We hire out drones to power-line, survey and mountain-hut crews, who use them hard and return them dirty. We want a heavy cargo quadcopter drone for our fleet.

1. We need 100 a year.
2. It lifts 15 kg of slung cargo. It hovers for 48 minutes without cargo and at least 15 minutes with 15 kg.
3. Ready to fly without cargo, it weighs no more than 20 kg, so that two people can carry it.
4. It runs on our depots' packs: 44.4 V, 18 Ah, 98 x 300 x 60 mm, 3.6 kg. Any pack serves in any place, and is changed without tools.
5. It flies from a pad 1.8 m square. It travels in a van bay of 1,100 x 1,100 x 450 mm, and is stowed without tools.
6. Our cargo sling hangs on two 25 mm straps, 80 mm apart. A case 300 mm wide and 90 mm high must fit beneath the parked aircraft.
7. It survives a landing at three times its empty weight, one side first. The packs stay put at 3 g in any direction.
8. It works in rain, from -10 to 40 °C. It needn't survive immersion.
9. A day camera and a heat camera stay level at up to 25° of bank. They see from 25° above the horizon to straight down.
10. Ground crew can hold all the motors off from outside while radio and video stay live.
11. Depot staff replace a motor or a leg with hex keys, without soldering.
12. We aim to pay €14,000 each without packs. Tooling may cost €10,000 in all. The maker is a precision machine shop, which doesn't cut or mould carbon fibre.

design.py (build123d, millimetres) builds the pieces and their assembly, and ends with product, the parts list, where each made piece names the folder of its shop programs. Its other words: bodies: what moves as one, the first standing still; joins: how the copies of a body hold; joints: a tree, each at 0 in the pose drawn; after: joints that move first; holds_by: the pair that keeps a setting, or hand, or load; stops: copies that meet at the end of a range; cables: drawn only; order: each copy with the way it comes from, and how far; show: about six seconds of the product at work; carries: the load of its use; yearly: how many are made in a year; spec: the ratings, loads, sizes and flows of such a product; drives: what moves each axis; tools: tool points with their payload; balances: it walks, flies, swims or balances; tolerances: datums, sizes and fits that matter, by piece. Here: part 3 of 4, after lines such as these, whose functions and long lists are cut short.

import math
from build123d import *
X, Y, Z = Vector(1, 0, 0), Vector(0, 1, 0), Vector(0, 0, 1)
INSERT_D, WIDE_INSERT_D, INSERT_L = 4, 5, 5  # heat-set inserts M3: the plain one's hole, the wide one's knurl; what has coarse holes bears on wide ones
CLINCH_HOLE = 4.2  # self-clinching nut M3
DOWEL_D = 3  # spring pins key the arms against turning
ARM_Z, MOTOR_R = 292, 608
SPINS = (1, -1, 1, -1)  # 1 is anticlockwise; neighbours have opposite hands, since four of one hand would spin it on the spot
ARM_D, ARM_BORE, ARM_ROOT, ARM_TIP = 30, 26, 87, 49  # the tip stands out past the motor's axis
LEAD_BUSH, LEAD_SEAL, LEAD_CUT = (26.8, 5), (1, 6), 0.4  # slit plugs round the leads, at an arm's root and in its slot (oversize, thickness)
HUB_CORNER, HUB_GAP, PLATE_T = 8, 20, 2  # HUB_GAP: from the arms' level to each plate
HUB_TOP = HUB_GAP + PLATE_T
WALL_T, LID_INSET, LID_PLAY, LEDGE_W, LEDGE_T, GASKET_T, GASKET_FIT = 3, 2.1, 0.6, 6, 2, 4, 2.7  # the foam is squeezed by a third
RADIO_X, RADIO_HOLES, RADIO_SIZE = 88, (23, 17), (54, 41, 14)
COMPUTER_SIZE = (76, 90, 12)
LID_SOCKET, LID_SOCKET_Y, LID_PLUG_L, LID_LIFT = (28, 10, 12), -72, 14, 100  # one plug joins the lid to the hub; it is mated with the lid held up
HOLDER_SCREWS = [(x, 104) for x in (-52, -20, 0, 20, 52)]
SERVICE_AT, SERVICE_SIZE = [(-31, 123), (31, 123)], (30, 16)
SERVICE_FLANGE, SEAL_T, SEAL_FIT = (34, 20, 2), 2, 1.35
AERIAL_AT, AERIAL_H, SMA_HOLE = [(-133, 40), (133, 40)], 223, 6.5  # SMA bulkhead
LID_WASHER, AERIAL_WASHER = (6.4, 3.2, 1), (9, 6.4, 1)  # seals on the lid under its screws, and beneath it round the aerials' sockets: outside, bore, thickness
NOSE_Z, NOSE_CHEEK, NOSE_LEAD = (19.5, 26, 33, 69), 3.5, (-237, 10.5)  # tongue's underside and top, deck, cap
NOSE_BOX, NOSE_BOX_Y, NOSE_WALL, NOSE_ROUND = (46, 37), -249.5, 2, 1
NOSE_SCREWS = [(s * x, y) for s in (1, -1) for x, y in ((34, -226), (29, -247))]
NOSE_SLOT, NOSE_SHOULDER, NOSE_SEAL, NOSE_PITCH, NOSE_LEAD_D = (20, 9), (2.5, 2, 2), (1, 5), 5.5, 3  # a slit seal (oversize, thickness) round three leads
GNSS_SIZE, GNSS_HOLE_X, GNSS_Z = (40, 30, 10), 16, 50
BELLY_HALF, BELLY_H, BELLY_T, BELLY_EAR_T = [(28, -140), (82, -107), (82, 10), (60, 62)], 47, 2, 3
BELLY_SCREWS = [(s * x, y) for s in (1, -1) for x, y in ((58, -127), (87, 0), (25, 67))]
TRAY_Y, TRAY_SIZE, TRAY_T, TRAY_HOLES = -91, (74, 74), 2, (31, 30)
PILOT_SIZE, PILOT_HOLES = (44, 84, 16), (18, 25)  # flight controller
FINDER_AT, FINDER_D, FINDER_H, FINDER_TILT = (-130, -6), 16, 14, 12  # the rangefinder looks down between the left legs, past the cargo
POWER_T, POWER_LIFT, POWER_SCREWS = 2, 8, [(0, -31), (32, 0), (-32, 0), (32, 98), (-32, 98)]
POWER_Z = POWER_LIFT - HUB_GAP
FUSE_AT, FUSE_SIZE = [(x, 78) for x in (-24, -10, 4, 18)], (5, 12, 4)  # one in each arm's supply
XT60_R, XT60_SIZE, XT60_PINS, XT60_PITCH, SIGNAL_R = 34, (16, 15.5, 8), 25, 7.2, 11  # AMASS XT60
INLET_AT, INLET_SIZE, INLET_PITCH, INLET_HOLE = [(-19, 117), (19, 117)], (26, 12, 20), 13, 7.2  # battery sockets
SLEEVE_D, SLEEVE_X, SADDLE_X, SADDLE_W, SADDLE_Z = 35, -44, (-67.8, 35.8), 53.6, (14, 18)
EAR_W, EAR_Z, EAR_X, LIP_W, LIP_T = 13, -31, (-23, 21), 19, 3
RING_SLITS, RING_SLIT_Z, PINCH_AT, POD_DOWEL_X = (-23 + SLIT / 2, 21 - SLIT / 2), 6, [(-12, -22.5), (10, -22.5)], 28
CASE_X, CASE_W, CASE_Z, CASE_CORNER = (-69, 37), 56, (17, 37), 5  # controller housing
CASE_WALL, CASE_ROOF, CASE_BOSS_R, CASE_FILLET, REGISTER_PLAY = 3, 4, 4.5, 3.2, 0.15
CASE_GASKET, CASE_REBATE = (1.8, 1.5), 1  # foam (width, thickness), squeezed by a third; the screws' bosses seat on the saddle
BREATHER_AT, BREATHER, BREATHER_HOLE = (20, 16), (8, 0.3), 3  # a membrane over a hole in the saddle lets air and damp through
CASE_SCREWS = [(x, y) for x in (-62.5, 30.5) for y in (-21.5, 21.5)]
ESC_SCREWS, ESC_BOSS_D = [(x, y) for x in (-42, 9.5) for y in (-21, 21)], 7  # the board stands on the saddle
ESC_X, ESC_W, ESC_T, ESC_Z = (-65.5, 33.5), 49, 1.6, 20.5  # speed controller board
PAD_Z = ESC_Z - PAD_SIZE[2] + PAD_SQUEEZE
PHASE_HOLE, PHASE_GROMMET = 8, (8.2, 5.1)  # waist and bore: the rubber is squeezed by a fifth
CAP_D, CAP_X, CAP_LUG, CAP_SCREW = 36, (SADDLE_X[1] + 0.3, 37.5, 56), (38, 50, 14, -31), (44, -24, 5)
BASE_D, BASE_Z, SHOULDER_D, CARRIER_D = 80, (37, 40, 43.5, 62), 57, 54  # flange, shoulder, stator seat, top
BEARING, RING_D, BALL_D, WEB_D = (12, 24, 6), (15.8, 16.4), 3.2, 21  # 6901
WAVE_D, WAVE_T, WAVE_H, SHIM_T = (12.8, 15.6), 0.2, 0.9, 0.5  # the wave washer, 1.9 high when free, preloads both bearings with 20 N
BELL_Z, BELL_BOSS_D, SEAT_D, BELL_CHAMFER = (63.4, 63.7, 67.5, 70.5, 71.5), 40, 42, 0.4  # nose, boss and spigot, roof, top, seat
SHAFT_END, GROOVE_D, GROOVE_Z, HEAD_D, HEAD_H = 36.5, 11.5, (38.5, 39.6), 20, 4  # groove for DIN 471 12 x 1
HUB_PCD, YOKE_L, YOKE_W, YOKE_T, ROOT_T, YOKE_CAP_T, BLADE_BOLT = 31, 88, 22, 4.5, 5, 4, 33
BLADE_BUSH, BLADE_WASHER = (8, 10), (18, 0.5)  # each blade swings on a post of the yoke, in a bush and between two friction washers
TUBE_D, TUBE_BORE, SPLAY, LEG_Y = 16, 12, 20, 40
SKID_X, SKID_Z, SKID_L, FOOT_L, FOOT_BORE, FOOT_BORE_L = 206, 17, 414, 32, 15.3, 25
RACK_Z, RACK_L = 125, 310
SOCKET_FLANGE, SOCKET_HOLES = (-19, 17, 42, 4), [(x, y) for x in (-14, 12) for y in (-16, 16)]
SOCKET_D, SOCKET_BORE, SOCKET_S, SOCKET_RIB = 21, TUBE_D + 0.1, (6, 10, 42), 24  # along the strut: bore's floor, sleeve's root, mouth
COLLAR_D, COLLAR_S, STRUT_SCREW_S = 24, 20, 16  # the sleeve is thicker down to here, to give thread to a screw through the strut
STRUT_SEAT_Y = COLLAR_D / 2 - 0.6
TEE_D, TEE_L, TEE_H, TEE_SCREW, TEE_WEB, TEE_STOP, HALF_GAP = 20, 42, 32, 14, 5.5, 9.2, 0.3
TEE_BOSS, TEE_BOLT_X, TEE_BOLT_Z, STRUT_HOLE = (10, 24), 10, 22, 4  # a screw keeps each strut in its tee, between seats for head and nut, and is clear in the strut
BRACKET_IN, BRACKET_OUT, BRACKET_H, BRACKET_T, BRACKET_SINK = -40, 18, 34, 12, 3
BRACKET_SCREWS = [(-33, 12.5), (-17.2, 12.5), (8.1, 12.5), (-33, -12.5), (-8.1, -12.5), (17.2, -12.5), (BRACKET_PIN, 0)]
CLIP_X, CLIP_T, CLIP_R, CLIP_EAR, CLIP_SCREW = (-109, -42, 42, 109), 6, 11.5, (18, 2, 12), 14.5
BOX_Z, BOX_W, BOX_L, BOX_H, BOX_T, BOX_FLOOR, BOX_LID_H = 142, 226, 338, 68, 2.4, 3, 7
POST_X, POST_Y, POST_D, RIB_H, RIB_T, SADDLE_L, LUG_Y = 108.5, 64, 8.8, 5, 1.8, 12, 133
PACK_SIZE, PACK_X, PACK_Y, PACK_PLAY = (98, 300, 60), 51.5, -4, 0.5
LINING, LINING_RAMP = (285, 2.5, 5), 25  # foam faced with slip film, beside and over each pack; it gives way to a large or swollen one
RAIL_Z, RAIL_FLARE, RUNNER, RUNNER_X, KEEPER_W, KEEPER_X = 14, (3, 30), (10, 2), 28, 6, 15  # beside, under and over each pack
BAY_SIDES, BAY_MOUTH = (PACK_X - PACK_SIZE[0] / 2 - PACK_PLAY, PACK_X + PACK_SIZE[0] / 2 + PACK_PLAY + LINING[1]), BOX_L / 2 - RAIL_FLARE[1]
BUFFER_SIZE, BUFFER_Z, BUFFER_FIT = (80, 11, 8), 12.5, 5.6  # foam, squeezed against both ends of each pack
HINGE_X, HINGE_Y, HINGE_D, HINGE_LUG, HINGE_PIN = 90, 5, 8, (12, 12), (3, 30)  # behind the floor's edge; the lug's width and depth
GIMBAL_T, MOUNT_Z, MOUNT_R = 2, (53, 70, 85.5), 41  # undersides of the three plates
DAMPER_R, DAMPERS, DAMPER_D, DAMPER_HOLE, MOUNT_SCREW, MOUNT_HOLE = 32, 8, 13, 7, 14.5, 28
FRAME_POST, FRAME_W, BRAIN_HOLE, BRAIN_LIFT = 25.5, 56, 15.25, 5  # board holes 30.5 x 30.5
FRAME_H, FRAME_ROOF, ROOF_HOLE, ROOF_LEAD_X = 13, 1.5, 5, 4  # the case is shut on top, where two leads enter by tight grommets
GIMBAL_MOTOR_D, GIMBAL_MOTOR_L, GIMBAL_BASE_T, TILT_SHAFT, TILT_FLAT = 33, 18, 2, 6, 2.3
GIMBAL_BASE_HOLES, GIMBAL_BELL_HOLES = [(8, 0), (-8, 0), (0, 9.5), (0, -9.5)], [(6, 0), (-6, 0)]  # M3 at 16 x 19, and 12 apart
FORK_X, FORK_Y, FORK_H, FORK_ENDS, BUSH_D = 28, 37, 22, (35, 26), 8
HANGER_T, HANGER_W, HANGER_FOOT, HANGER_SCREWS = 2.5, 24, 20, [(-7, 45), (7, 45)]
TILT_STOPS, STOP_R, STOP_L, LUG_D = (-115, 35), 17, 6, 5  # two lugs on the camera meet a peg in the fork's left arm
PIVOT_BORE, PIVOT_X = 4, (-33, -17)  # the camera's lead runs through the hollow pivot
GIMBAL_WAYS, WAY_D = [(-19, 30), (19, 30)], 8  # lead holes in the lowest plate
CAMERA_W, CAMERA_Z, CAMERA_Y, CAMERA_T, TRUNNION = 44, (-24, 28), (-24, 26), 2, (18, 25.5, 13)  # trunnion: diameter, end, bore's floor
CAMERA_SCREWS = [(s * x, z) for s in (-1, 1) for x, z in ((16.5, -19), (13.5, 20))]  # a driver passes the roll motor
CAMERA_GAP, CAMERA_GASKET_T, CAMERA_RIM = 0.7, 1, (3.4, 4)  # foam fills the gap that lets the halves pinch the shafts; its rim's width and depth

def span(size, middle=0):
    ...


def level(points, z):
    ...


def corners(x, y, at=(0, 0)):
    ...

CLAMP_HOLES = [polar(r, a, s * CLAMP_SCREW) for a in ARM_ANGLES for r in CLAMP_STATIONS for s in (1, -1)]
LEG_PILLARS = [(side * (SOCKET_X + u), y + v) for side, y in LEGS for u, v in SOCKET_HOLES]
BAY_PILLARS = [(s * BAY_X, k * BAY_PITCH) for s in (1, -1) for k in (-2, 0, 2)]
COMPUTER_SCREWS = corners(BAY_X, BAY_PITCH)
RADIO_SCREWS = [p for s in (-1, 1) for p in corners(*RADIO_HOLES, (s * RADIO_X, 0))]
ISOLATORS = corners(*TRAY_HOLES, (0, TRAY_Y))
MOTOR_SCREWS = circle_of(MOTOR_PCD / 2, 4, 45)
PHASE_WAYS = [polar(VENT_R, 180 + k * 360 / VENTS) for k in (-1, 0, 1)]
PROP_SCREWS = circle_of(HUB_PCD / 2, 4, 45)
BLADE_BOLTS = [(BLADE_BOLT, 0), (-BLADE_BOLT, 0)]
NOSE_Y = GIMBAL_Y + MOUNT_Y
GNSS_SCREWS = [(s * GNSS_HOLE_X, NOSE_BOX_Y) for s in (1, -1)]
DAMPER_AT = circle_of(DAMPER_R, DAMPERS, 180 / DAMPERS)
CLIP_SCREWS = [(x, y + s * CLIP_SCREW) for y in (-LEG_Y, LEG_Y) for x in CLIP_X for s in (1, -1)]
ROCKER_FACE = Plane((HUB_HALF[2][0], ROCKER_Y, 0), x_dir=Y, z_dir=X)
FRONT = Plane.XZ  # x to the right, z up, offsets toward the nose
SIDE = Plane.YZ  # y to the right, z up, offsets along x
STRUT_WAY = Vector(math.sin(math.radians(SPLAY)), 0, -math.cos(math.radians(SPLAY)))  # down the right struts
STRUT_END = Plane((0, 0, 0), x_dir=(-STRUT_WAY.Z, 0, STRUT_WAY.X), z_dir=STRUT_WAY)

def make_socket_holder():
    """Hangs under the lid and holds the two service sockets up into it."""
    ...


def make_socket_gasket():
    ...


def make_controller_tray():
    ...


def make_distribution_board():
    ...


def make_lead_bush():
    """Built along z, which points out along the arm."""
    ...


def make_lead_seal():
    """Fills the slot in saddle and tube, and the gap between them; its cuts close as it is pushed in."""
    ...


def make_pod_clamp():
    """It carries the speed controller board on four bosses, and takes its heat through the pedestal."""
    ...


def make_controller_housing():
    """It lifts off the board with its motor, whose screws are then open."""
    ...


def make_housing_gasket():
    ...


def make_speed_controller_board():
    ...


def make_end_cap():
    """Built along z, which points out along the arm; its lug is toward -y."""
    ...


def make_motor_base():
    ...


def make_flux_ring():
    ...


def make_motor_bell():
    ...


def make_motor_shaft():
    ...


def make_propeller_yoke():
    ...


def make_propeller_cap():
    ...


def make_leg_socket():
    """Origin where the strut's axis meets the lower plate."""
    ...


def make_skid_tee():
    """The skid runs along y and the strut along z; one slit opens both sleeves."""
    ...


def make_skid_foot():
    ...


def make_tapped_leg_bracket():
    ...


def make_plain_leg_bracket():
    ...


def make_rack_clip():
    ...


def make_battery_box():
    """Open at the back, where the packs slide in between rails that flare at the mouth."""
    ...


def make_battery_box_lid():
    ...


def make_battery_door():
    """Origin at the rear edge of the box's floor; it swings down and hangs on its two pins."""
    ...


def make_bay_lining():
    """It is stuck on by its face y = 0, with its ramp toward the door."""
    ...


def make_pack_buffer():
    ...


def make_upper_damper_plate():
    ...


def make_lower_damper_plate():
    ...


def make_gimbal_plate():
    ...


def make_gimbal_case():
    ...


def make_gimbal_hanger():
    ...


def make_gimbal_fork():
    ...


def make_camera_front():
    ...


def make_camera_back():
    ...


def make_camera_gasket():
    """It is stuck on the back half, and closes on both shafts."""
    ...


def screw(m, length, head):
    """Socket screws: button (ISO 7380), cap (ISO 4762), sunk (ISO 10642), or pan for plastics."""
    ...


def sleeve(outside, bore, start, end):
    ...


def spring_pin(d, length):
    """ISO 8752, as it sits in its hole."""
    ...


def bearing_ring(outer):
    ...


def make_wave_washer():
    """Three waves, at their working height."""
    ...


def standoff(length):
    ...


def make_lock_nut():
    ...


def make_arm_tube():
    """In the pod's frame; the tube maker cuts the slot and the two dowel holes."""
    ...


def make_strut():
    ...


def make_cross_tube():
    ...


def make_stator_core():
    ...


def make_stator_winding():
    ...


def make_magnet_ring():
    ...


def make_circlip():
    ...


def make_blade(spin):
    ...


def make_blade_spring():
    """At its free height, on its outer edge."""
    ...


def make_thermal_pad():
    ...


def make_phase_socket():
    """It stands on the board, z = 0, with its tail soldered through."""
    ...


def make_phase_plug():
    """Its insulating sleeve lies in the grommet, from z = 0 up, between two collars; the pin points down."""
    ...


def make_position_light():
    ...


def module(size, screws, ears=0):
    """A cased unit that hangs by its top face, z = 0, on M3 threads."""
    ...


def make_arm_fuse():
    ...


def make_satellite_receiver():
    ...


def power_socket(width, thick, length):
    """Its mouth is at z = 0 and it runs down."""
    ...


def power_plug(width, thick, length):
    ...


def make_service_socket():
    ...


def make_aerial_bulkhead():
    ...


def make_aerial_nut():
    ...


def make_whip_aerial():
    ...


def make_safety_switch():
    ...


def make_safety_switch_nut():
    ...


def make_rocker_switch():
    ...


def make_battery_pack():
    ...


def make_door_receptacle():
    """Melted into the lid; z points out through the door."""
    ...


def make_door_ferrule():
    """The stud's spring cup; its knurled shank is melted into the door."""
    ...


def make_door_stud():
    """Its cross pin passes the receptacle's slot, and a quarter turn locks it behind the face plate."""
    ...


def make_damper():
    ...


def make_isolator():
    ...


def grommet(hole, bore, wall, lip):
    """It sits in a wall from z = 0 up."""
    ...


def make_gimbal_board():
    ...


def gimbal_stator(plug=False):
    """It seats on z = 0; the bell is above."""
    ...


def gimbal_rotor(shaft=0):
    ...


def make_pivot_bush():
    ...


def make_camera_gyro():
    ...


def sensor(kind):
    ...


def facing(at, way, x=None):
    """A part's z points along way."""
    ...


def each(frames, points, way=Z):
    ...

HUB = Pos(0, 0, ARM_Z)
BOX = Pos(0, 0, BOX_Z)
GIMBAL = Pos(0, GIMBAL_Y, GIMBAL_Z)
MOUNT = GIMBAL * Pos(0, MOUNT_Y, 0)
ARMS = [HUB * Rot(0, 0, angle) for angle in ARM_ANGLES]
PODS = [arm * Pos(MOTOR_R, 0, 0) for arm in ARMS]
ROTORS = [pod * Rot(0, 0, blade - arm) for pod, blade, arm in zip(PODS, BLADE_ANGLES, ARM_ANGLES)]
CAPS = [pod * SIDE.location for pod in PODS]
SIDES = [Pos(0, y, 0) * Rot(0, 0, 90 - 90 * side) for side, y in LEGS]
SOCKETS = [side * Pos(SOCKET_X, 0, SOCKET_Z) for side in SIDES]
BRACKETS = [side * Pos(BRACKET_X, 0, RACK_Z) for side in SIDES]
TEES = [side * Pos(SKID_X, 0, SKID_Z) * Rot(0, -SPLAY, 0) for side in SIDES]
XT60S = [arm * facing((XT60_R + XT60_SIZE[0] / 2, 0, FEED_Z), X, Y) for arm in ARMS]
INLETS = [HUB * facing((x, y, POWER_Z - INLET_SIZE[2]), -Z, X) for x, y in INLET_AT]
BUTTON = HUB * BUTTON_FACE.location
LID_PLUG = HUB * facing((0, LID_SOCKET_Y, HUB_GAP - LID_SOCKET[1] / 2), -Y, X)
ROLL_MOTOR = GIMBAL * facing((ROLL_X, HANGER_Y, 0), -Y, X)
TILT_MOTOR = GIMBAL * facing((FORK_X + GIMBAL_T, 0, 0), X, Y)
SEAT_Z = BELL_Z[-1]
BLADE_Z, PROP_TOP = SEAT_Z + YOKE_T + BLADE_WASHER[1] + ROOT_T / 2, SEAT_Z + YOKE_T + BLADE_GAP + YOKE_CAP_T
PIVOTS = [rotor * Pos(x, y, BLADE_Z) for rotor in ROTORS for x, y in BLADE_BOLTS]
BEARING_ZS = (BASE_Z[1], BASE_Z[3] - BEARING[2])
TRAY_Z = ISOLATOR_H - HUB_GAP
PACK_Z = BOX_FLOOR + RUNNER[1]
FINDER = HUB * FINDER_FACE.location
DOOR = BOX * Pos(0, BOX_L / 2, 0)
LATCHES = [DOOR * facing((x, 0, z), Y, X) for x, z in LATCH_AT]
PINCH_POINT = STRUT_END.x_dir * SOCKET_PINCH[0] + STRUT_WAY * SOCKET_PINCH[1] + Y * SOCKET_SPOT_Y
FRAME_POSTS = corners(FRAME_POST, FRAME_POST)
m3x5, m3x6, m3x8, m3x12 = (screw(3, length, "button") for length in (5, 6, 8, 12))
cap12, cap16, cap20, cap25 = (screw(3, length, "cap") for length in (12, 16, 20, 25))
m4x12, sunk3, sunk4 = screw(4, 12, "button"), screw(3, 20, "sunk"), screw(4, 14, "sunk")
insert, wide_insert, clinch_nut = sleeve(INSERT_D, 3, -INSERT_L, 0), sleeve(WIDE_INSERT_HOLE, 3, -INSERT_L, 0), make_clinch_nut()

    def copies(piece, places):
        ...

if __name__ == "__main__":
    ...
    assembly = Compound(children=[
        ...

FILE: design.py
        *copies(sleeve(*LID_WASHER[:2], 0, LID_WASHER[2]), each([HUB], level(LEG_PILLARS + BAY_PILLARS + CLAMP_HOLES + COMPUTER_SCREWS + RADIO_SCREWS + HOLDER_SCREWS, HUB_TOP))),  # Lid washer
        *copies(m3x8, each([HUB], level(LEG_PILLARS + BAY_PILLARS + CLAMP_HOLES, HUB_TOP + LID_WASHER[2]))),  # Lid screw
        *copies(m3x8, each([HUB], level(COMPUTER_SCREWS + RADIO_SCREWS + HOLDER_SCREWS, HUB_TOP + LID_WASHER[2]))),  # Module screw, thread lock
        *copies(m3x8, each([HUB], level(BELLY_SCREWS, -HUB_TOP - BELLY_EAR_T), -Z)),  # Belly screw
        *copies(m3x8, each([HUB], level(NOSE_SCREWS, NOSE_Z[2] - 4))),  # Nose screw

        HUB * Pos(0, 0, POWER_Z) * make_distribution_board(),  # Distribution board-1
        *copies(make_arm_fuse(), each([HUB], level(FUSE_AT, POWER_Z + POWER_T))),  # Arm fuse
        *copies(standoff(POWER_LIFT), each([HUB], level(POWER_SCREWS, -HUB_GAP))),  # Board standoff
        *copies(m3x5, each([HUB], level(POWER_SCREWS, -HUB_TOP), -Z)),  # Standoff screw
        *copies(m3x5, each([HUB], level(POWER_SCREWS, POWER_Z + POWER_T))),  # Board screw
        *copies(power_socket(*XT60_SIZE[1:], XT60_SIZE[0]), XT60S),  # Arm socket
        *copies(power_plug(*XT60_SIZE[1:], XT60_SIZE[0]), XT60S),  # Arm plug
        *copies(power_socket(*INLET_SIZE), INLETS),  # Battery socket
        *copies(power_plug(*INLET_SIZE), INLETS),  # Battery plug
        HUB * Pos(0, TRAY_Y, TRAY_Z) * make_controller_tray(),  # Controller tray-1
        HUB * Pos(0, TRAY_Y, TRAY_Z) * module(PILOT_SIZE, corners(*PILOT_HOLES)),  # Flight controller-1
        *copies(make_isolator(), each([HUB], level(ISOLATORS, -HUB_GAP))),  # Isolator
        *copies(m3x8, each([HUB], level(corners(*PILOT_HOLES, (0, TRAY_Y)), TRAY_Z + TRAY_T))),  # Tray screw
        HUB * Pos(0, 0, HUB_GAP) * module(COMPUTER_SIZE, COMPUTER_SCREWS, 9),  # Mission computer-1
        HUB * Pos(-RADIO_X, 0, HUB_GAP) * module(RADIO_SIZE, corners(*RADIO_HOLES)),  # Control radio-1
        HUB * Pos(RADIO_X, 0, HUB_GAP) * module(RADIO_SIZE, corners(*RADIO_HOLES)),  # Video radio-1
        LID_PLUG * power_socket(*LID_SOCKET),  # Lid socket-1
        LID_PLUG * power_plug(*LID_SOCKET[:2], LID_PLUG_L),  # Lid plug-1
        HUB * Pos(0, 0, HUB_GAP) * make_socket_holder(),  # Socket holder-1
        *copies(insert, each([HUB], level(HOLDER_SCREWS, HUB_GAP))),  # Holder insert
        *copies(make_service_socket(), [HUB * Pos(x, y, HUB_GAP - SEAL_FIT) for x, y in SERVICE_AT]),  # Service socket
        *copies(make_socket_gasket(), [HUB * Pos(x, y, HUB_GAP - SEAL_FIT) for x, y in SERVICE_AT]),  # Socket gasket
        *copies(sleeve(*AERIAL_WASHER[:2], 0, AERIAL_WASHER[2]), [HUB * Pos(x, y, HUB_GAP - AERIAL_WASHER[2]) for x, y in AERIAL_AT]),  # Aerial washer
        *copies(make_aerial_bulkhead(), [HUB * Pos(x, y, HUB_GAP - AERIAL_WASHER[2]) for x, y in AERIAL_AT]),  # Aerial bulkhead
        *copies(make_aerial_nut(), [HUB * Pos(x, y, HUB_TOP) for x, y in AERIAL_AT]),  # Aerial nut
        *copies(make_whip_aerial(), [HUB * Pos(x, y, HUB_TOP + 2) for x, y in AERIAL_AT]),  # Whip aerial
        HUB * Pos(0, NOSE_BOX_Y, GNSS_Z) * make_satellite_receiver(),  # Satellite receiver-1
        *copies(insert, each([HUB], level(GNSS_SCREWS, GNSS_Z + GNSS_SIZE[2]), -Z)),  # Receiver insert
        *copies(m3x8, each([HUB], level(GNSS_SCREWS, GNSS_Z + 7), -Z)),  # Receiver screw
        FINDER * sleeve(FINDER_D, 0, 0, FINDER_H),  # Rangefinder-1
        BUTTON * make_safety_switch(),  # Safety switch-1
        BUTTON * sleeve(9, 0, -1, 1.8),  # Safety stop button-1
        BUTTON * Pos(0, 0, -WALL_T) * make_safety_switch_nut(),  # Safety switch nut-1
        HUB * ROCKER_FACE.location * make_rocker_switch(),  # Avionics switch-1

        *copies(make_arm_tube(), PODS),  # Arm tube
        *copies(make_lead_bush(), [cap * Pos(0, 0, ARM_ROOT - MOTOR_R) for cap in CAPS]),  # Lead bush
        *copies(make_lead_seal(), [pod * Pos(0, 0, SADDLE_Z[1] - LEAD_SEAL[1]) for pod in PODS]),  # Lead seal
        *copies(make_pod_clamp(), PODS),  # Pod clamp
        *copies(spring_pin(DOWEL_D, 6), each(PODS, [(POD_DOWEL_X, 0, SADDLE_Z[1] - 6)])),  # Pod dowel
        *copies(m4x12, each(PODS, [(x, EAR_W / 2, z) for x, z in PINCH_AT], Y)),  # Pod pinch screw
        *copies(make_controller_housing(), PODS),  # Controller housing
        *copies(make_housing_gasket(), [pod * Pos(0, 0, SADDLE_Z[1] + CASE_REBATE - CASE_GASKET[1]) for pod in PODS]),  # Housing gasket
        *copies(sleeve(BREATHER[0], 0, 0, BREATHER[1]), each(PODS, [(*BREATHER_AT, SADDLE_Z[1])])),  # Breather
        *copies(grommet(*PHASE_GROMMET, CASE_ROOF, 0.7), each(PODS, level(PHASE_WAYS, CASE_Z[1] - CASE_ROOF))),  # Phase grommet
        *copies(make_phase_plug(), each(PODS, level(PHASE_WAYS, CASE_Z[1] - CASE_ROOF - 1))),  # Phase plug
        *copies(make_phase_socket(), each(PODS, level(PHASE_WAYS, ESC_Z + ESC_T))),  # Phase socket
        *copies(m3x12, each(PODS, level(CASE_SCREWS, SADDLE_Z[0]), -Z)),  # Housing screw
        *copies(make_speed_controller_board(), [pod * Pos(0, 0, ESC_Z) for pod in PODS]),  # Speed controller board
        *copies(m3x8, each(PODS, level(ESC_SCREWS, ESC_Z + ESC_T))),  # Controller screw
        *copies(make_thermal_pad(), [pod * Pos(0, 0, PAD_Z) for pod in PODS]),  # Thermal pad
        *copies(make_end_cap(), CAPS),  # End cap
        *copies(insert, each(CAPS, [(-CAP_LUG[2] / 2, CAP_SCREW[1], CAP_SCREW[0])], -X)),  # Cap insert
        *copies(m3x12, each(CAPS, [CAP_SCREW[::-1]], X)),  # Cap screw
        *copies(make_position_light(), [cap * Pos(0, 0, ARM_TIP) for cap in CAPS]),  # Position light
        *copies(make_motor_base(), PODS),  # Motor base
        *copies(m4x12, each(PODS, level(MOTOR_SCREWS, CASE_Z[1] - CASE_ROOF), -Z)),  # Motor screw, thread lock
        *copies(make_stator_core(), PODS),  # Stator
        *copies(make_stator_winding(), PODS),  # Stator winding

        *copies(bearing_ring(outer=True), each(PODS, [(0, 0, z) for z in BEARING_ZS])),  # Bearing outer ring
        *copies(bearing_ring(outer=False), each(PODS, [(0, 0, z) for z in BEARING_ZS])),  # Bearing inner ring
        *copies(make_motor_shaft(), ROTORS),  # Motor shaft
        *copies(sleeve(RING_D[0] - 0.3, BEARING[0] + 0.1, 0, SHIM_T), each(ROTORS, [(0, 0, z - SHIM_T) for z in (BEARING_ZS[0], BELL_Z[0])])),  # Shim
        *copies(make_wave_washer(), each(ROTORS, [(0, 0, BASE_Z[3])])),  # Wave washer
        *copies(make_circlip(), each(ROTORS, [(0, 0, GROOVE_Z[0])])),  # Circlip
        *copies(make_motor_bell(), ROTORS),  # Motor bell
        *copies(make_flux_ring(), ROTORS),  # Flux ring
        *copies(make_magnet_ring(), ROTORS),  # Rotor magnets
        *copies(make_propeller_yoke(), [rotor * Pos(0, 0, SEAT_Z) for rotor in ROTORS]),  # Propeller yoke
        *copies(make_propeller_cap(), [rotor * Pos(0, 0, PROP_TOP - YOKE_CAP_T) for rotor in ROTORS]),  # Propeller cap
        *copies(make_blade(1), [rotor * Rot(0, 0, a) * Pos(0, 0, BLADE_Z) for rotor in ROTORS[0::2] for a in (0, 180)]),  # Propeller blade CCW
        *copies(make_blade(-1), [rotor * Rot(0, 0, a) * Pos(0, 0, BLADE_Z) for rotor in ROTORS[1::2] for a in (0, 180)]),  # Propeller blade CW
        *copies(sleeve(*BLADE_BUSH[::-1], *span(ROOT_T)), PIVOTS),  # Blade bush
        *copies(sleeve(BLADE_WASHER[0], BLADE_BUSH[0] + 0.2, 0, BLADE_WASHER[1]), each(PIVOTS, [(0, 0, -ROOT_T / 2 - BLADE_WASHER[1]), (0, 0, ROOT_T / 2)])),  # Blade washer
        *copies(make_blade_spring(), each(PIVOTS, [(0, 0, ROOT_T / 2 + BLADE_WASHER[1])])),  # Blade spring
        *copies(sunk4, each(ROTORS, level(BLADE_BOLTS, PROP_TOP))),  # Blade bolt, thread lock
        *copies(sunk3, each(ROTORS, level(PROP_SCREWS, PROP_TOP))),  # Hub screw, thread lock

        *copies(make_leg_socket(), SOCKETS),  # Leg socket
        *copies(m3x12, each([HUB], level(LEG_PILLARS, -HUB_TOP - SOCKET_FLANGE[3]), -Z)),  # Socket screw
        *copies(m4x12, each(SOCKETS, [PINCH_POINT], Y)),  # Socket pinch screw
        *copies(cap25, each(SOCKETS, [STRUT_WAY * STRUT_SCREW_S + Y * STRUT_SEAT_Y], Y)),  # Upper strut screw
        *copies(make_strut(), [socket * STRUT_END.offset(SOCKET_S[0]).location for socket in SOCKETS]),  # Strut
        *copies(sleeve(TUBE_D, TUBE_BORE, *span(SKID_L)), each([Location()], [(s * SKID_X, 0, SKID_Z) for s in (1, -1)], Y)),  # Skid
        *copies(make_skid_foot(), [facing((x, y, SKID_Z), (0, -y, 0)) for x, y in corners(SKID_X, SKID_L / 2 + FOOT_L - FOOT_BORE_L)]),  # Skid foot
        *copies(make_skid_tee(), TEES),  # Skid tee
        *copies(cap12, each(TEES, [(TEE_WEB - 2, s * TEE_SCREW, TEE_SCREW) for s in (1, -1)], X)),  # Tee screw
        *copies(make_lock_nut(), [tee * facing((2 - TEE_WEB, s * TEE_SCREW, TEE_SCREW), -X, Y) * Rot(0, 0, -15 * s) for tee in TEES for s in (1, -1)]),  # Tee nut
        *copies(cap25, each(TEES, [(TEE_BOLT_X, 0, TEE_BOLT_Z)], X)),  # Lower strut screw
        *copies(make_lock_nut(), [tee * facing((-TEE_BOLT_X, 0, TEE_BOLT_Z), -X, Y) for tee in TEES]),  # Strut nut
        *copies(make_tapped_leg_bracket(), BRACKETS),  # Tapped leg bracket
        *copies(make_plain_leg_bracket(), BRACKETS),  # Plain leg bracket
        *copies(cap20, each(BRACKETS, [(x, BRACKET_T - BRACKET_SINK, z) for x, z in BRACKET_SCREWS], Y)),  # Bracket screw
        *copies(make_cross_tube(), [Pos(0, y, RACK_Z) for y in (-LEG_Y, LEG_Y)]),  # Cross tube
        *copies(make_rack_clip(), [Pos(x, y, RACK_Z) for y in (-LEG_Y, LEG_Y) for x in CLIP_X]),  # Rack clip
        *copies(cap16, each([Location()], level(CLIP_SCREWS, RACK_Z + CLIP_EAR[1]), -Z)),  # Clip screw

        BOX * make_battery_box(),  # Battery box-1
        BOX * Pos(0, 0, BOX_H) * make_battery_box_lid(),  # Battery box lid-1
        DOOR * make_battery_door(),  # Battery door-1
        *copies(wide_insert, each([BOX], level(CLIP_SCREWS, -RIB_H), -Z) + each([BOX], level(corners(POST_X, POST_Y), BOX_H))),  # Box insert
        *copies(m3x8, each([BOX], level(corners(POST_X, POST_Y), BOX_H + BOX_LID_H - 4))),  # Box screw
        *copies(spring_pin(*HINGE_PIN), each([DOOR], [(s * HINGE_X - HINGE_PIN[1] / 2, HINGE_Y, 0) for s in (1, -1)], X)),  # Hinge pin
        *copies(make_door_receptacle(), LATCHES),  # Door receptacle
        *copies(make_door_ferrule(), LATCHES),  # Door ferrule
        *copies(make_door_stud(), LATCHES),  # Door stud
        *copies(make_pack_buffer(), [BOX * facing((s * PACK_X, PACK_Y + end * (PACK_SIZE[1] / 2 + BUFFER_FIT), BUFFER_Z), -end * Y, X) for end in (1, -1) for s in (-1, 1)]),  # Pack buffer
        *copies(make_bay_lining(), [BOX * facing((s * BAY_SIDES[1], BAY_MOUTH, RAIL_Z - LINING[2] / 2), -s * Z, -Y) for s in (-1, 1)]
                + [BOX * facing((x, BAY_MOUTH, BOX_H), X, -Y) for s in (-1, 1) for x in span(2 * KEEPER_X, s * PACK_X)]),  # Bay lining
        *copies(make_battery_pack(), [BOX * Pos(s * PACK_X, PACK_Y, PACK_Z) for s in (-1, 1)]),  # Battery pack

        MOUNT * Pos(0, 0, MOUNT_Z[2]) * make_upper_damper_plate(),  # Upper damper plate-1
        MOUNT * Pos(0, 0, MOUNT_Z[1]) * make_lower_damper_plate(),  # Lower damper plate-1
        MOUNT * Pos(0, 0, MOUNT_Z[0]) * make_gimbal_plate(),  # Gimbal plate-1
        MOUNT * Pos(0, 0, MOUNT_Z[0] + GIMBAL_T) * make_gimbal_case(),  # Gimbal case-1
        MOUNT * Pos(0, 0, MOUNT_Z[0] + GIMBAL_T) * make_gimbal_board(),  # Gimbal controller-1
        *copies(grommet(WAY_D, 5.5, GIMBAL_T, 1), each([GIMBAL], level(GIMBAL_WAYS, MOUNT_Z[0]))),  # Gimbal grommet
        *copies(grommet(ROOF_HOLE, NOSE_LEAD_D - 0.4, FRAME_ROOF, 1), each([MOUNT], [(s * ROOF_LEAD_X, 0, MOUNT_Z[0] + GIMBAL_T + FRAME_H - FRAME_ROOF) for s in (1, -1)])),  # Roof grommet
        *copies(make_damper(), each([MOUNT], level(DAMPER_AT, MOUNT_Z[1] + GIMBAL_T))),  # Damper
        *copies(m3x8, each([HUB], level(corners(MOUNT_SCREW, MOUNT_SCREW, (0, NOSE_Y)), NOSE_Z[1] - 2))),  # Mount screw
        *copies(insert, each([MOUNT], level(FRAME_POSTS, MOUNT_Z[0] + GIMBAL_T), -Z) + each([MOUNT], level(FRAME_POSTS, MOUNT_Z[1]))),  # Case insert
        *copies(m3x8, each([MOUNT], level(FRAME_POSTS, MOUNT_Z[0]), -Z) + each([MOUNT], level(FRAME_POSTS, MOUNT_Z[1] + GIMBAL_T))),  # Case screw
        *copies(m3x6, each([MOUNT], level(corners(BRAIN_HOLE, BRAIN_HOLE), MOUNT_Z[0]), -Z)),  # Gimbal board screw
        GIMBAL * make_gimbal_hanger(),  # Gimbal hanger-1
        *copies(m3x6, each([GIMBAL], level(HANGER_SCREWS, MOUNT_Z[0] - HANGER_T), -Z)),  # Hanger screw
        ROLL_MOTOR * gimbal_stator(),  # Roll motor stator-1
        ROLL_MOTOR * gimbal_rotor(),  # Roll motor rotor-1
        *copies(m3x6, each([ROLL_MOTOR], level(GIMBAL_BASE_HOLES, -HANGER_T), -Z)),  # Roll motor screw
        GIMBAL * make_gimbal_fork(),  # Gimbal fork-1
        *copies(m3x6, each([ROLL_MOTOR], level(GIMBAL_BELL_HOLES, GIMBAL_MOTOR_L + GIMBAL_T))),  # Fork screw
        TILT_MOTOR * gimbal_stator(plug=True),  # Tilt motor stator-1
        TILT_MOTOR * gimbal_rotor(FORK_X + GIMBAL_T - TRUNNION[2]),  # Tilt motor rotor-1
        *copies(m3x6, each([TILT_MOTOR], level(GIMBAL_BASE_HOLES, -GIMBAL_T), -Z)),  # Tilt motor screw
        GIMBAL * facing((-FORK_X, 0, 0), X) * make_pivot_bush(),  # Pivot bush-1
        GIMBAL * SIDE.location * sleeve(TILT_SHAFT, PIVOT_BORE, *PIVOT_X),  # Pivot pin-1
        GIMBAL * facing((-FORK_X - GIMBAL_T, STOP_R, 0), X) * sleeve(CLINCH_HOLE, 3, 0, STOP_L),  # Tilt stop-1
        GIMBAL * make_camera_front(),  # Camera front-1
        GIMBAL * make_camera_back(),  # Camera back-1
        GIMBAL * FRONT.offset(-CAMERA_GAP / 2).location * make_camera_gasket(),  # Camera gasket-1
        GIMBAL * sensor("day"),  # Day camera-1
        GIMBAL * sensor("thermal"),  # Thermal camera-1
        GIMBAL * make_camera_gyro(),  # Camera gyro-1
        *copies(screw(2.9, 9.5, "pan"), each([GIMBAL], [(x, 3, z) for x, z in CAMERA_SCREWS], Y)),  # Camera screw
    ])


# The product

def named(piece, first, last=None):
    return [f"{piece}-{k}" for k in range(first, (last or first) + 1)]


def of(piece, k, count=1):
    """The copies on pod or leg k, counted from 0."""
    return named(piece, k * count + 1, (k + 1) * count)


def made(name, material, finish):
    return {name: {"folder": name.lower().replace(" ", "_"), "material": material, "finish": finish}}


def unit(name, what, material, finish, grams, threads=()):
    return {name: {"bought": what, "material": material, "finish": finish, "grams": grams} | ({"threads": list(threads)} if threads else {})}


def standard(what, names, finish="blackened steel"):
    return {name: {"bought": what, "finish": finish} for name in names}


def threads(points, z0, z1, d=3, pitch=0.5, male=False):
    return [{"male": male, "d": d, "pitch": pitch, "from": [x, y, z0], "to": [x, y, z1]} for x, y in points]


def spot(frame, point):
    return [round(v, 2) for v in (frame * Pos(*point)).position]


def towards(frame, way):
    return [round(v, 4) for v in (frame * Pos(*way)).position - frame.position]


def put(copies, way=None, travel=20, frame=Location()):
    return {"put": copies} | ({"from": towards(frame, way), "travel": travel} if way else {})


def lead(d, colour, frame, points, on="frame", ends=(), bend=3.5):
    """A cable along straight runs, bent at so many diameters; ends names the bodies that its last points ride on, two to a bend."""
    points = [Vector(p) for p in points]
    ways = [(b - a).normalized() for a, b in zip(points, points[1:])]
    through = [(points[0], ways[0])]
    for corner, before, after in zip(points[1:], ways, ways[1:]):
        back = bend * d * math.tan(math.radians(before.get_angle(after)) / 2)
        through += [(corner - before * back, before), (corner + after * back, after)]
    through.append((points[-1], ways[-1]))
    bodies = [on] * (len(through) - len(ends)) + list(ends)
    return {"d": d, "finish": f"{colour} rubber", "through": [[body, spot(frame, p), towards(frame, w)] for body, (p, w) in zip(bodies, through)]}


FOUR, MIDDLE = range(4), [(0, 0)]
AL, AL7, SHEET = "aluminium 6061-T6", "aluminium 7075-T6", "aluminium 5052-H32"
BLACK, KHAKI, BLUE, YELLOW, PALE = "#1d1d1f anodised", "#a8a374 paint", "#8fa3bf paint", "#d6c92e anodised", "#dedcda anodised"
DARK, CARBON = "#1d1d1f plastic", "#2c2c2e plastic"
STATOR = "wound stator 8120 with varnished windings for a brushless outrunner motor, 36 slots, 100 KV, 44.4 V 60 A"
GIMBAL_MOTOR = "brushless gimbal motor 2608 with magnetic encoder, 12 V, 0.1 N m"
SAFETY = "latching safety stop switch, sealed, gold contacts, 12 mm barrel for a 3 mm wall, 2 A"
WIDE_INSERT = "heat-set insert M3 x 5, knurl 5 across, for a hole of 4.6"
QUARTER_TURN = "captive quarter-turn fastener with wing head, spring and detent, heat-set in a hole of 8.6 in a 3 mm panel"

pieces = {
    **made("Lower plate", AL7, BLUE), **made("Lid", AL7, "#9aa070 paint"), **made("Lid gasket", "foam", "black foam"),
    **made("Hub wall", "PA12", KHAKI), **made("Nose housing", "PA12", KHAKI), **made("Belly", "PA12", BLUE), **made("Socket holder", "PA12", DARK),
    **made("Lower root clamp", AL7, "aluminium"), **made("Upper root clamp", AL7, "aluminium"), **made("Controller tray", SHEET, "aluminium"),
    **made("Distribution board", "FR4", "green plastic"), **made("Speed controller board", "FR4", "green plastic"),
    **made("Pod clamp", AL, BLACK), **made("Controller housing", AL, BLACK), **made("Housing gasket", "foam", "black foam"), **made("End cap", "PA12", DARK),
    **made("Motor base", AL, BLACK), **made("Motor bell", AL7, BLACK), **made("Flux ring", "mild steel S235", "#1d1d1f paint"),
    **made("Motor shaft", "stainless steel 303", "stainless steel"), **made("Propeller yoke", AL7, BLACK), **made("Propeller cap", AL7, BLACK),
    **made("Leg socket", AL, BLACK), **made("Skid tee", "PA12", DARK), **made("Skid foot", "rubber EPDM", "black rubber"),
    **made("Tapped leg bracket", AL, PALE), **made("Plain leg bracket", AL, PALE), **made("Rack clip", AL, PALE),
    **made("Battery box", "PA12", BLUE), **made("Battery box lid", "PA12", BLUE), **made("Battery door", "PA12", BLUE),
    **made("Upper damper plate", SHEET, YELLOW), **made("Lower damper plate", SHEET, YELLOW), **made("Gimbal plate", SHEET, YELLOW),
    **made("Gimbal case", "PA12", DARK), **made("Gimbal hanger", SHEET, "aluminium"), **made("Gimbal fork", SHEET, YELLOW),
    **made("Camera front", "PA12", DARK), **made("Camera back", "PA12", DARK),
    **made("Socket gasket", "foam", "black foam"), **made("Pack buffer", "foam", "black foam"), **made("Lead bush", "silicone", "black rubber"),
    **made("Lead seal", "silicone", "black rubber"), **made("Bay lining", "foam", "black foam"), **made("Arm boot", "foam", "black foam"),
    **made("Nose seal", "silicone", "black rubber"), **made("Inlet gasket", "foam", "black foam"), **made("Camera gasket", "foam", "black foam"),

    **unit("Arm tube", "roll-wrapped carbon fibre tube 30 x 26 x 570, cut and drilled", "carbon fibre", CARBON, 154),
    **unit("Strut", "roll-wrapped carbon fibre tube 16 x 12 x 254, cut and drilled", "carbon fibre", CARBON, 35),
    **unit("Skid", "roll-wrapped carbon fibre tube 16 x 12 x 414", "carbon fibre", CARBON, 56),
    **unit("Cross tube", "roll-wrapped carbon fibre tube 16 x 12 x 310, cut and drilled", "carbon fibre", CARBON, 42),
    **unit("Propeller blade CCW", "carbon fibre propeller blade, 30 x 11.5 inch, anticlockwise", "carbon fibre", "#3a3a3c plastic", 46),
    **unit("Propeller blade CW", "carbon fibre propeller blade, 30 x 11.5 inch, clockwise", "carbon fibre", "#3a3a3c plastic", 46),
    **unit("Stator", STATOR, "electrical steel M270-35A", "dark green paint", 245), **unit("Stator winding", STATOR, "copper", "copper", 130),
    **unit("Rotor magnets", "motor rotor magnet ring 85.2 x 81.7 x 20, 42 poles, N45SH", "neodymium", "nickel", 62),
    **standard("BEARING 6901", ["Bearing outer ring", "Bearing inner ring"], "steel"),
    **unit("Shim", "shim ring 12 x 15.5 x 0.5", "spring steel", "steel", 0.3),
    "Wave washer": {"bought": "wave spring washer for bearing 625, 15.6 x 12.8 x 0.2, 20 N", "material": "spring steel", "finish": "bright steel", "grams": 0.1, "flexible": True},
    **unit("Blade bush", "plain bush 8 x 10 x 5, plastic", "filled pa6 with solid lubricant", "dark grey plastic", 0.2),
    **unit("Blade washer", "friction washer 8.2 x 18 x 0.5, nylon", "PA6", "dark grey plastic", 0.12),
    "Blade spring": {"bought": "disc spring DIN 2093 C, 16 x 8.2 x 0.4, 154 N", "material": "stainless spring steel 301", "finish": "stainless steel", "grams": 0.47, "flexible": True},
    **unit("Thermal pad", "thermal gap pad 28 x 36 x 1, 3 W/mK, 30 Shore 00, insulating, self-adhesive", "silicone", "grey rubber", 2.9),
    **unit("Breather", "self-adhesive vent 8 x 0.3, a membrane on a polyester carrier, IP67", "PET", "white plastic", 0.02),
    **unit("Phase socket", "bullet socket 4 mm for a board, gold-plated, 80 A", "brass", "brass", 0.7),
    **unit("Phase plug", "bullet plug 4 mm with sealed insulating sleeve, gold-plated, 80 A", "brass", DARK, 1.4),
    "Circlip": {"bought": "shaft circlip DIN 471 12 x 1, groove 11.5 x 1.1", "material": "spring steel", "finish": "blackened steel", "grams": 0.5, "flexible": True},
    **unit("Root dowel", "slotted spring pin ISO 8752 3 x 8", "stainless steel 304", "stainless steel", 0.27),
    **unit("Pod dowel", "slotted spring pin ISO 8752 3 x 6", "stainless steel 304", "stainless steel", 0.2),
    **unit("Hinge pin", "slotted spring pin ISO 8752 3 x 30", "stainless steel 304", "stainless steel", 1),
    **unit("Position light", "LED position light 12 to 60 V 1 W, smoked lens, with a keyed socket", "PC", "#38383c plastic", 4),
    **unit("Battery pack", "lithium battery pack 12S 44.4 V 18 Ah, with handle, leads on its middle line, protection board and thermistor", "lithium cells", "#2a2a2c plastic", 3600),
    **unit("Arm socket", "XT60PW board socket, keyed, 60 A", "PA6", "yellow plastic", 4), **unit("Arm plug", "XT60 cable plug, keyed, 60 A", "PA6", "yellow plastic", 4),
    **unit("Battery socket", "anti-spark board socket, keyed, 2 x 7 mm, 150 A", "PA6", DARK, 14),
    **unit("Battery plug", "anti-spark cable plug, keyed, 2 x 7 mm, 150 A", "PA6", DARK, 16),
    **unit("Arm fuse", "surface-mounted board fuse 12 x 5 x 4, 80 A, 75 V DC", "FR4", "white plastic", 1),
    **unit("Lid socket", "self-adhesive socket, 24 poles, keyed, 3 A", "PA6", "white plastic", 3),
    **unit("Lid plug", "cable plug, 24 poles, keyed and latching, 3 A", "PA6", "white plastic", 4),
    **unit("Flight controller", "flight controller with three inertial units, barometer and two supply inputs, 5 V 2.5 W", "ABS", "orange plastic", 60, threads(corners(*PILOT_HOLES), 0, -8)),
    **unit("Mission computer", "mission computer with video encoder, 12 V 8 W", AL, "dark grey paint", 120, threads(COMPUTER_SCREWS, 0, -8)),
    **unit("Control radio", "control and telemetry radio 868 MHz, 5 V 2 W, with SMA lead to an outside antenna", AL, "aluminium", 40, threads(corners(*RADIO_HOLES), 0, -8)),
    **unit("Video radio", "video transmitter 1.4 GHz, 12 V 8 W, with SMA lead to an outside antenna", AL, "aluminium", 45, threads(corners(*RADIO_HOLES), 0, -8)),
    **unit("Satellite receiver", "GNSS receiver with compass, 5 V 0.3 W", "FR4", "green plastic", 18),
    **unit("Rangefinder", "laser rangefinder 16 x 14, 5 V 0.3 W", "PC", DARK, 4),
    **unit("Service socket", "sealed USB-C panel socket with rubber cap", "PA6", DARK, 8),
    **unit("Aerial bulkhead", "SMA bulkhead jack", "brass", "brass", 4, threads(MIDDLE, 0, 10, 6.35, 0.706, True)),
    **unit("Aerial nut", "SMA panel nut 1/4-36", "brass", "blackened steel", 0.5, threads(MIDDLE, 0, 2, 6.35, 0.706)),
    **unit("Aerial washer", "sealing washer 9 x 6.4 x 1 for an SMA bulkhead, silicone", "silicone", "black rubber", 0.04),
    **unit("Lid washer", "bonded sealing washer M3, 6.4 x 3.2 x 1, stainless steel with a rubber lip", "stainless steel 304", "stainless steel", 0.15),
    **unit("Whip aerial", "whip antenna 220 mm, SMA", "stainless steel 304", DARK, 14, threads(MIDDLE, 0, 6.5, 6.35, 0.706)),
    **unit("Safety switch", SAFETY, "stainless steel 304", "stainless steel", 5, threads(MIDDLE, 0, -12, 12, 0.75, True)),
    **unit("Safety stop button", SAFETY, "stainless steel 304", "#30343c paint", 0.8),
    **unit("Safety switch nut", SAFETY, "brass", "nickel", 1.1, threads(MIDDLE, 0, -3, 12, 0.75)),
    **unit("Avionics switch", "rocker switch 21 x 15, 1-pole, sealed, gold contacts, for a 3 mm panel", "PA6", "light grey plastic", 4),
    **unit("Pillar", "hexagon standoff M3 x 40, female-female, 5.5 across flats, aluminium", AL, "aluminium", 2.6, threads(MIDDLE, 0, 8) + threads(MIDDLE, 40, 32)),
    **unit("Board standoff", "hexagon standoff M3 x 8, female-female, 5.5 across flats, brass", "brass", "brass", 1.3, threads(MIDDLE, 0, 4) + threads(MIDDLE, 8, 4)),
    **unit("Isolator", "hollow damping ball 10 x 10 for flight controllers, 30 Shore A, 0.4 N/mm", "silicone", "blue rubber", 0.4),
    **unit("Damper", "gimbal damping ball 13 x 13.5", "silicone", "#45454a rubber", 1.5),
    **unit("Phase grommet", "sealing grommet, bore 5.1, waist 8.2, for a hole of 8 in a wall of 4", "silicone", "black rubber", 0.25),
    **unit("Roof grommet", "sealing grommet, bore 2.6, for a hole of 5 in a wall of 1.5", "silicone", "black rubber", 0.1),
    **unit("Gimbal grommet", "cable grommet, bore 5.5, for a hole of 8 in a wall of 2", "silicone", "black rubber", 0.2),
    **unit("Gimbal controller", "two-axis gimbal controller on standoffs, 12 V 4 W", "FR4", "blue plastic", 12, threads(corners(BRAIN_HOLE, BRAIN_HOLE), 0, BRAIN_LIFT)),
    **unit("Roll motor stator", GIMBAL_MOTOR, AL, BLACK, 21, threads(GIMBAL_BASE_HOLES, 0, 5)),
    **unit("Roll motor rotor", GIMBAL_MOTOR, AL, BLACK, 18, threads(GIMBAL_BELL_HOLES, GIMBAL_MOTOR_L, GIMBAL_MOTOR_L - 4.5)),
    **unit("Tilt motor stator", GIMBAL_MOTOR + ", 6 mm D shaft", AL, BLACK, 24, threads(GIMBAL_BASE_HOLES, 0, 5)),
    **unit("Tilt motor rotor", GIMBAL_MOTOR + ", 6 mm D shaft", AL, "aluminium", 21),
    **unit("Pivot bush", "flanged plain bush 6 x 8 x 4, flange 12, plastic", "filled pa6 with solid lubricant", "dark grey plastic", 0.22),
    **unit("Pivot pin", "ground precision tube 6 x 4 x 16", "stainless steel 304", "blackened steel", 2),
    **unit("Camera gyro", "gimbal inertial sensor board 12 x 22 with camera sockets, 5 V 0.1 W", "FR4", "blue plastic", 1.5),
    **unit("Door stud", QUARTER_TURN, "stainless steel 304", "blackened steel", 7), **unit("Door ferrule", QUARTER_TURN, "stainless steel 304", "stainless steel", 3.5),
    **unit("Door receptacle", "heat-set receptacle 12 x 7 for a quarter-turn fastener, for a hole of 11.6", "stainless steel 304", "stainless steel", 3),
    **unit("Wall insert", WIDE_INSERT, "brass", "brass", 0.5, threads(MIDDLE, 0, -INSERT_L)),
    **unit("Box insert", WIDE_INSERT, "brass", "brass", 0.5, threads(MIDDLE, 0, -INSERT_L)),
    **unit("Day camera", "day camera module 16 x 16, 5 V 1 W", "glass", "#c8c6c8 plastic", 14),
    **unit("Thermal camera", "thermal camera core 21 x 21, 5 V 1 W", "glass", "#3c3a3a plastic", 26),

    # every screw is locked, those in the box with a nylon patch; only those that carry a motor, a blade, a plate or a module say so
    **standard("ISO7380 M3x5", ["Standoff screw", "Board screw"]),
    **standard("ISO7380 M3x6", ["Hanger screw", "Gimbal board screw", "Roll motor screw", "Fork screw", "Tilt motor screw"]),
    **standard("ISO7380 M3x8", ["Plate screw, thread lock", "Lid screw", "Module screw, thread lock", "Belly screw", "Nose screw", "Tray screw",
                                "Receiver screw", "Controller screw", "Box screw", "Mount screw", "Case screw"]),
    **standard("ISO7380 M3x12", ["Housing screw", "Cap screw", "Socket screw"]), **standard("ISO4762 M3x25", ["Clamp screw", "Upper strut screw", "Lower strut screw"]),
    **standard("ISO7380 M4x12", ["Pod pinch screw", "Motor screw, thread lock", "Socket pinch screw"]),
    **standard("ISO4762 M3x12", ["Tee screw"]), **standard("ISO4762 M3x16", ["Clip screw"], "stainless steel"), **standard("ISO4762 M3x20", ["Bracket screw"], "stainless steel"),
    **standard("ISO10642 M3x20", ["Hub screw, thread lock"]), **standard("ISO10642 M4x14", ["Blade bolt, thread lock"]), **standard("ISO10511 M3", ["Tee nut", "Strut nut"]),
    "Clinch nut": {"bought": "CLINCH M3", "material": "hardened stainless steel A286", "finish": "stainless steel"},  # the grade for sheet as hard as the lower plate
    **standard("STANDOFF M3x6", ["Tilt stop"], "stainless steel"),
    **standard("TAPPING 2.9x9.5", ["Camera screw"]),
    **standard("INSERT M3x5", ["Holder insert", "Receiver insert", "Cap insert", "Case insert"], "brass"),
}


def blades(k):
    return of("Propeller blade CCW" if SPINS[k] > 0 else "Propeller blade CW", k // 2, 2)


def rotor_body(k):
    return [c for piece, count in (("Motor bell", 1), ("Motor shaft", 1), ("Flux ring", 1), ("Rotor magnets", 1), ("Bearing inner ring", 2), ("Shim", 2),
                                   ("Wave washer", 1), ("Circlip", 1), ("Propeller yoke", 1), ("Propeller cap", 1), ("Blade washer", 4), ("Blade spring", 2),
                                   ("Blade bolt, thread lock", 2), ("Hub screw, thread lock", 4)) for c in of(piece, k, count)]


BLADES = [blade for k in FOUR for blade in blades(k)]


def joined(these, those, how):
    return [[a, b, how] for a in these for b in those]


def pod_joins(k):
    one = lambda piece: of(piece, k)
    phases = list(zip(*(of(f"Phase {part}", k, 3) for part in ("grommet", "plug", "socket"))))
    return [*joined(one("Motor shaft") + one("Flux ring"), one("Motor bell"), "press"), *joined(one("Rotor magnets"), one("Flux ring"), "glue"),
            *joined(one("Circlip"), one("Motor shaft"), "snap"), *[[bush, blade, "press"] for bush, blade in zip(of("Blade bush", k, 2), blades(k))],
            *joined(one("Housing gasket"), one("Controller housing"), "glue"), *joined(one("Arm boot"), ["Hub wall-1"], "glue"),
            *[join for ring, plug, socket in phases for join in ([plug, ring, "snap"], [plug, socket, "press"], [socket, *one("Speed controller board"), "solder"])],
            *joined(one("Stator"), one("Motor base"), "glue"), *joined(of("Bearing outer ring", k, 2), one("Motor base"), "press"),
            *joined(one("Pod clamp") + one("End cap"), one("Arm tube"), "clamp"), *joined(one("Pod dowel"), one("Pod clamp"), "press"),
            *joined(one("Thermal pad") + one("Breather"), one("Pod clamp"), "glue"), *joined(one("Position light"), one("End cap"), "glue"),
            *joined(of("Phase grommet", k, 3), one("Controller housing"), "snap"), *joined(one("Lead bush"), one("Arm tube"), "press"),
            *joined(one("Lead seal"), one("Pod clamp"), "press"),
            *joined(one("Cap insert"), one("End cap"), "press"), [f"Root dowel-{k + 1}", f"Upper root clamp-{3 * k + 2}", "press"],
            *joined(one("Arm socket"), ["Distribution board-1"], "solder"), *joined(one("Arm plug"), one("Arm socket"), "press")]


def leg_joins(k):
    strut = of("Strut", k)
    return [*joined(of("Leg socket", k) + of("Skid tee", k) + of("Tapped leg bracket", k) + of("Plain leg bracket", k), strut, "clamp"),
            *joined(of("Skid tee", k), of("Skid", k // 2), "clamp"), *joined(of("Skid foot", k), of("Skid", k // 2), "press")]


def arm_steps(k):
    """One motor, its controller and its arm, built on the bench."""
    pod, one = PODS[k], lambda piece: of(piece, k)
    lower, upper = ([f"Bearing outer ring-{2 * k + n}", f"Bearing inner ring-{2 * k + n}"] for n in (1, 2))
    return [
        {"group": f"bell {k + 1}", "steps": [put(one("Motor bell")), put(one("Motor shaft"), Z, 40), put(one("Flux ring"), -Z), put(one("Rotor magnets"), -Z, 30)]},
        {"group": f"housing {k + 1}", "steps": [put(one("Controller housing")), put(of("Phase grommet", k, 3), Z), put(of("Phase plug", k, 3), Z), put(one("Housing gasket"), -Z)]},
        {"group": f"controller {k + 1}", "steps": [put(one("Speed controller board")), put(of("Phase socket", k, 3), Z)]},
        {"group": f"motor {k + 1}", "steps": [
            put(one("Motor base")), put(lower, -Z), put(upper, Z), put(one("Stator") + one("Stator winding"), Z, 30),
            put(one("Wave washer"), Z), put([f"Shim-{2 * k + 2}"], Z), put([f"@bell {k + 1}"], Z, 40),
            put([f"Shim-{2 * k + 1}"], -Z), put(one("Circlip"), -Z), put([f"@housing {k + 1}"], -Z, 30), put(of("Motor screw, thread lock", k, 4), -Z, 30)]},
        {"group": f"cap {k + 1}", "steps": [put(one("End cap")), put(one("Cap insert"), -Y, 10, pod), put(one("Position light"), -X, 25, pod)]},
        {"group": f"arm {k + 1}", "steps": [
            put(one("Arm tube")), put(one("Pod clamp"), X, 120, pod), put(one("Pod dowel"), Z), put(of("Pod pinch screw", k, 2), Y, 20, pod),
            # the leads go down the slot and through the open tube, plugs first; the slit seal and bush are then slipped on from the side
            put(one("Thermal pad") + one("Breather") + one("Lead seal"), Z), put([f"@controller {k + 1}"], Z), put(of("Controller screw", k, 4), Z),
            put([f"@motor {k + 1}"], Z, 30), put(of("Housing screw", k, 4), -Z, 50), put(one("Lead bush"), -X, 10, pod),
            put([f"@cap {k + 1}"], X, 25, pod), put(one("Cap screw"), Y, 20, pod)]},
        {"group": f"key {k + 1}", "steps": [put([f"Upper root clamp-{3 * k + 2}"]), put(one("Root dowel"), Z)]},
        put([f"@arm {k + 1}"], X, 90, pod), put([f"@key {k + 1}", f"Upper root clamp-{3 * k + 1}", f"Upper root clamp-{3 * k + 3}"], Z, 30),
        put(of("Clamp screw", k, 6), Z, 30), put(one("Arm plug"), X, 10, pod) | {"path": [towards(pod, X * 9), [0, 0, 40]]}]


def skid_steps(k):
    """The struts are screwed to their tees on the bench, loosely, so that they still turn; every clamp is tightened afterwards."""
    front, back = of("Skid tee", k, 2)
    tee, side = TEES[2 * k], SIDES[2 * k]
    return [{"group": f"legs {k + 1}", "steps": [
                put(of("Skid", k)), put([front], -Y, SKID_L / 2), put([back], Y, SKID_L / 2), put(of("Tee nut", k, 4) + of("Strut nut", k, 2), -X, 20, tee),
                put(of("Strut", k, 2), Z, 30, tee), put(of("Lower strut screw", k, 2), X, 30, tee)]},
            put([f"@legs {k + 1}"], STRUT_WAY, 45, side), put(of("Upper strut screw", k, 2), Y, 30, side),
            put(of("Socket pinch screw", k, 2), Y, 20, side), put(of("Tee screw", k, 4), X, 30, tee)]


def bracket_steps(k):
    return [put(of("Tapped leg bracket", k), -Y, 15, SIDES[k]), put(of("Plain leg bracket", k), Y, 15, SIDES[k]), put(of("Bracket screw", k, 7), Y, 25, SIDES[k])]


def propeller_steps(k):
    washers, bushed = of("Blade washer", k, 4), [f"blade {2 * k + n}" for n in (1, 2)]
    return [*[{"group": name, "steps": [put([blade]), put([bush], Z)]} for name, blade, bush in zip(bushed, blades(k), of("Blade bush", k, 2))],
            put(of("Propeller yoke", k), Z), put(washers[0::2], Z), put([f"@{name}" for name in bushed], Z), put(washers[1::2], Z),
            put(of("Blade spring", k, 2), Z), put(of("Propeller cap", k), Z), put(of("Blade bolt, thread lock", k, 2) + of("Hub screw, thread lock", k, 4), Z, 25)]


# every plug in the hub is reached from above; the lid goes on last, plugged in while it is held up on its loops; leads have no steps
order = [
    put(["Lower plate-1"]), put(named("Clinch nut", 1, 6) + ["Inlet gasket-1"], Z),
    put(named("Lower root clamp", 1, 12) + named("Pillar", 1, 22) + named("Board standoff", 1, 5), Z),
    {"group": "wall", "steps": [
        put(["Hub wall-1"]), put(named("Wall insert", 1, 8), -Z), put(named("Wall insert", 9, 12), Z), put(["Avionics switch-1"], X, 25),
        put(["Safety switch-1", "Safety stop button-1"], Z, 30, BUTTON), put(["Safety switch nut-1"], -Z, 25, BUTTON),
        put(["Rangefinder-1"], -Z, 20, FINDER), put(["Lid gasket-1"], Z), *[put(of("Arm boot", k), -X, 10, ARMS[k]) for k in FOUR]]},
    put(["@wall"], Z, 50), put(named("Plate screw, thread lock", 1, 38) + named("Standoff screw", 1, 5), -Z),
    put(named("Leg socket", 1, 4), -Z), put(named("Socket screw", 1, 16), -Z, 50),
    {"group": "tray", "steps": [put(["Controller tray-1"]), put(["Flight controller-1"], -Z), put(named("Tray screw", 1, 4), Z)]},
    put(named("Isolator", 1, 4), Z), put(["@tray"], Z, 60),
    {"group": "power", "steps": [put(["Distribution board-1"]), put(named("Arm socket", 1, 4) + named("Arm fuse", 1, 4), Z), put(named("Battery socket", 1, 2), -Z)]},
    put(["@power"], Z, 60), put(named("Board screw", 1, 5), Z, 40),
    *[step for k in FOUR for step in arm_steps(k)],
    put(["Belly-1"], -Z, 50), put(named("Belly screw", 1, 6), -Z, 60),
    *skid_steps(0), *skid_steps(1),
    {"group": "box lid", "steps": [put(["Battery box lid-1"]), put(named("Door receptacle", 1, 2), Y), put(named("Bay lining", 3, 6), -Z)]},
    {"group": "rack", "steps": [
        put(["Battery box-1"]), put(named("Box insert", 1, 16), -Z), put(named("Box insert", 17, 20), Z), put(named("Pack buffer", 3, 4), Y, 340),
        put(named("Bay lining", 1, 2), Z, 70), put(["@box lid"], Z), put(named("Box screw", 1, 4), Z),
        put(named("Cross tube", 1, 2), -Z), put(named("Rack clip", 1, 8), -Z, 30), put(named("Clip screw", 1, 16), -Z, 30)]},
    put(["@rack"], -Z, 230), *[step for k in FOUR for step in bracket_steps(k)],
    put(["Skid foot-1", "Skid foot-3"], Y, 35), put(["Skid foot-2", "Skid foot-4"], -Y, 35),
    {"group": "camera front", "steps": [put(["Camera front-1"]), put(["Day camera-1", "Thermal camera-1"], Y, 30)]},
    {"group": "camera back", "steps": [put(["Camera back-1"]), put(["Camera gyro-1"], -Y, 30), put(["Camera gasket-1"], -Y)]},
    {"group": "fork", "steps": [
        put(["Gimbal fork-1"]), put(["Tilt stop-1"], -X), put(["Roll motor stator-1", "Roll motor rotor-1"], Y), put(named("Fork screw", 1, 2), -Y, 15),
        put(["Tilt motor stator-1", "Tilt motor rotor-1"], X, 25), {"put": ["Pivot bush-1"], "path": [[6, 0, 0], [0, -40, 0]]},
        {"put": named("Tilt motor screw", 1, 4), "path": [[-24, 0, 0], [0, -40, 0]]},
        {"put": ["@camera back"], "path": [[0, 5, 0], [0, 0, 60]]}, put(["Pivot pin-1"], -X, 25), put(["@camera front"], -Y, 40), put(named("Camera screw", 1, 4), Y, 60)]},
    {"group": "case", "steps": [put(["Gimbal case-1"]), put(named("Case insert", 1, 4), -Z), put(named("Case insert", 5, 8) + named("Roof grommet", 1, 2), Z)]},
    {"group": "mount", "steps": [put(["Upper damper plate-1"]), put(named("Clinch nut", 7, 10), -Z)]},

    {"group": "gimbal", "steps": [
        put(["Gimbal plate-1"]), put(named("Clinch nut", 11, 12), Z), put(named("Gimbal grommet", 1, 2), -Z), put(["Gimbal controller-1"], Z), put(["@case"], Z),
        put(named("Gimbal board screw", 1, 4) + named("Case screw", 1, 4), -Z, 12), put(["Lower damper plate-1"], Z), put(named("Case screw", 5, 8) + named("Damper", 1, 8), Z),
        put(["@mount"], Z), put(["Gimbal hanger-1"], -Z), put(named("Hanger screw", 1, 2), -Z), put(["@fork"], -Y, 60), put(named("Roll motor screw", 1, 4), Y)]},
    put(["@gimbal"], -Z, 30), put(named("Mount screw", 1, 4), Z),
    {"group": "nose", "steps": [put(["Nose housing-1"]), put(named("Receiver insert", 1, 2), -Z, 45), put(["Satellite receiver-1"], -Z, 45), put(named("Receiver screw", 1, 2), -Z, 45)]},
    put(["@nose"], Z), put(named("Nose screw", 1, 4), Z), put(["Nose seal-1"], Y, 10),
    {"group": "holder", "steps": [put(["Socket holder-1"]), put(named("Holder insert", 1, 5) + named("Service socket", 1, 2), Z), put(named("Socket gasket", 1, 2), Z)]},
    {"group": "lid", "steps": [
        put(["Lid-1"]), put(["Mission computer-1", "Control radio-1", "Video radio-1", "Lid socket-1", "@holder"] + named("Aerial washer", 1, 2), -Z), put(named("Aerial bulkhead", 1, 2), -Z),
        put(named("Lid washer", 47, 63), Z), put(named("Module screw, thread lock", 1, 17) + named("Aerial nut", 1, 2), Z), put(["Lid plug-1"], -Y, 15)]},
    put(["@lid"], Z, LID_LIFT), put(named("Lid washer", 1, 46), Z), put(named("Lid screw", 1, 46) + named("Whip aerial", 1, 2), Z),
    {"group": "door", "steps": [put(["Battery door-1"]), put(named("Pack buffer", 1, 2), -Y)]},
    put(named("Battery pack", 1, 2), Y, 330), put(["@door"], Y, 35), put(["Hinge pin-1"], X, 40), put(["Hinge pin-2"], -X, 40),
    *[put(of("Door ferrule", k) + of("Door stud", k), Y) | {"turn": {"at": spot(latch, (0, 0, 0)), "axis": [0, 1, 0], "angle": 90}} for k, latch in enumerate(LATCHES)],
    {"put": named("Battery plug", 1, 2), "path": [[0, 0, -10], [0, 80, 0]]},
    *[step for k in FOUR for step in propeller_steps(k)],
]
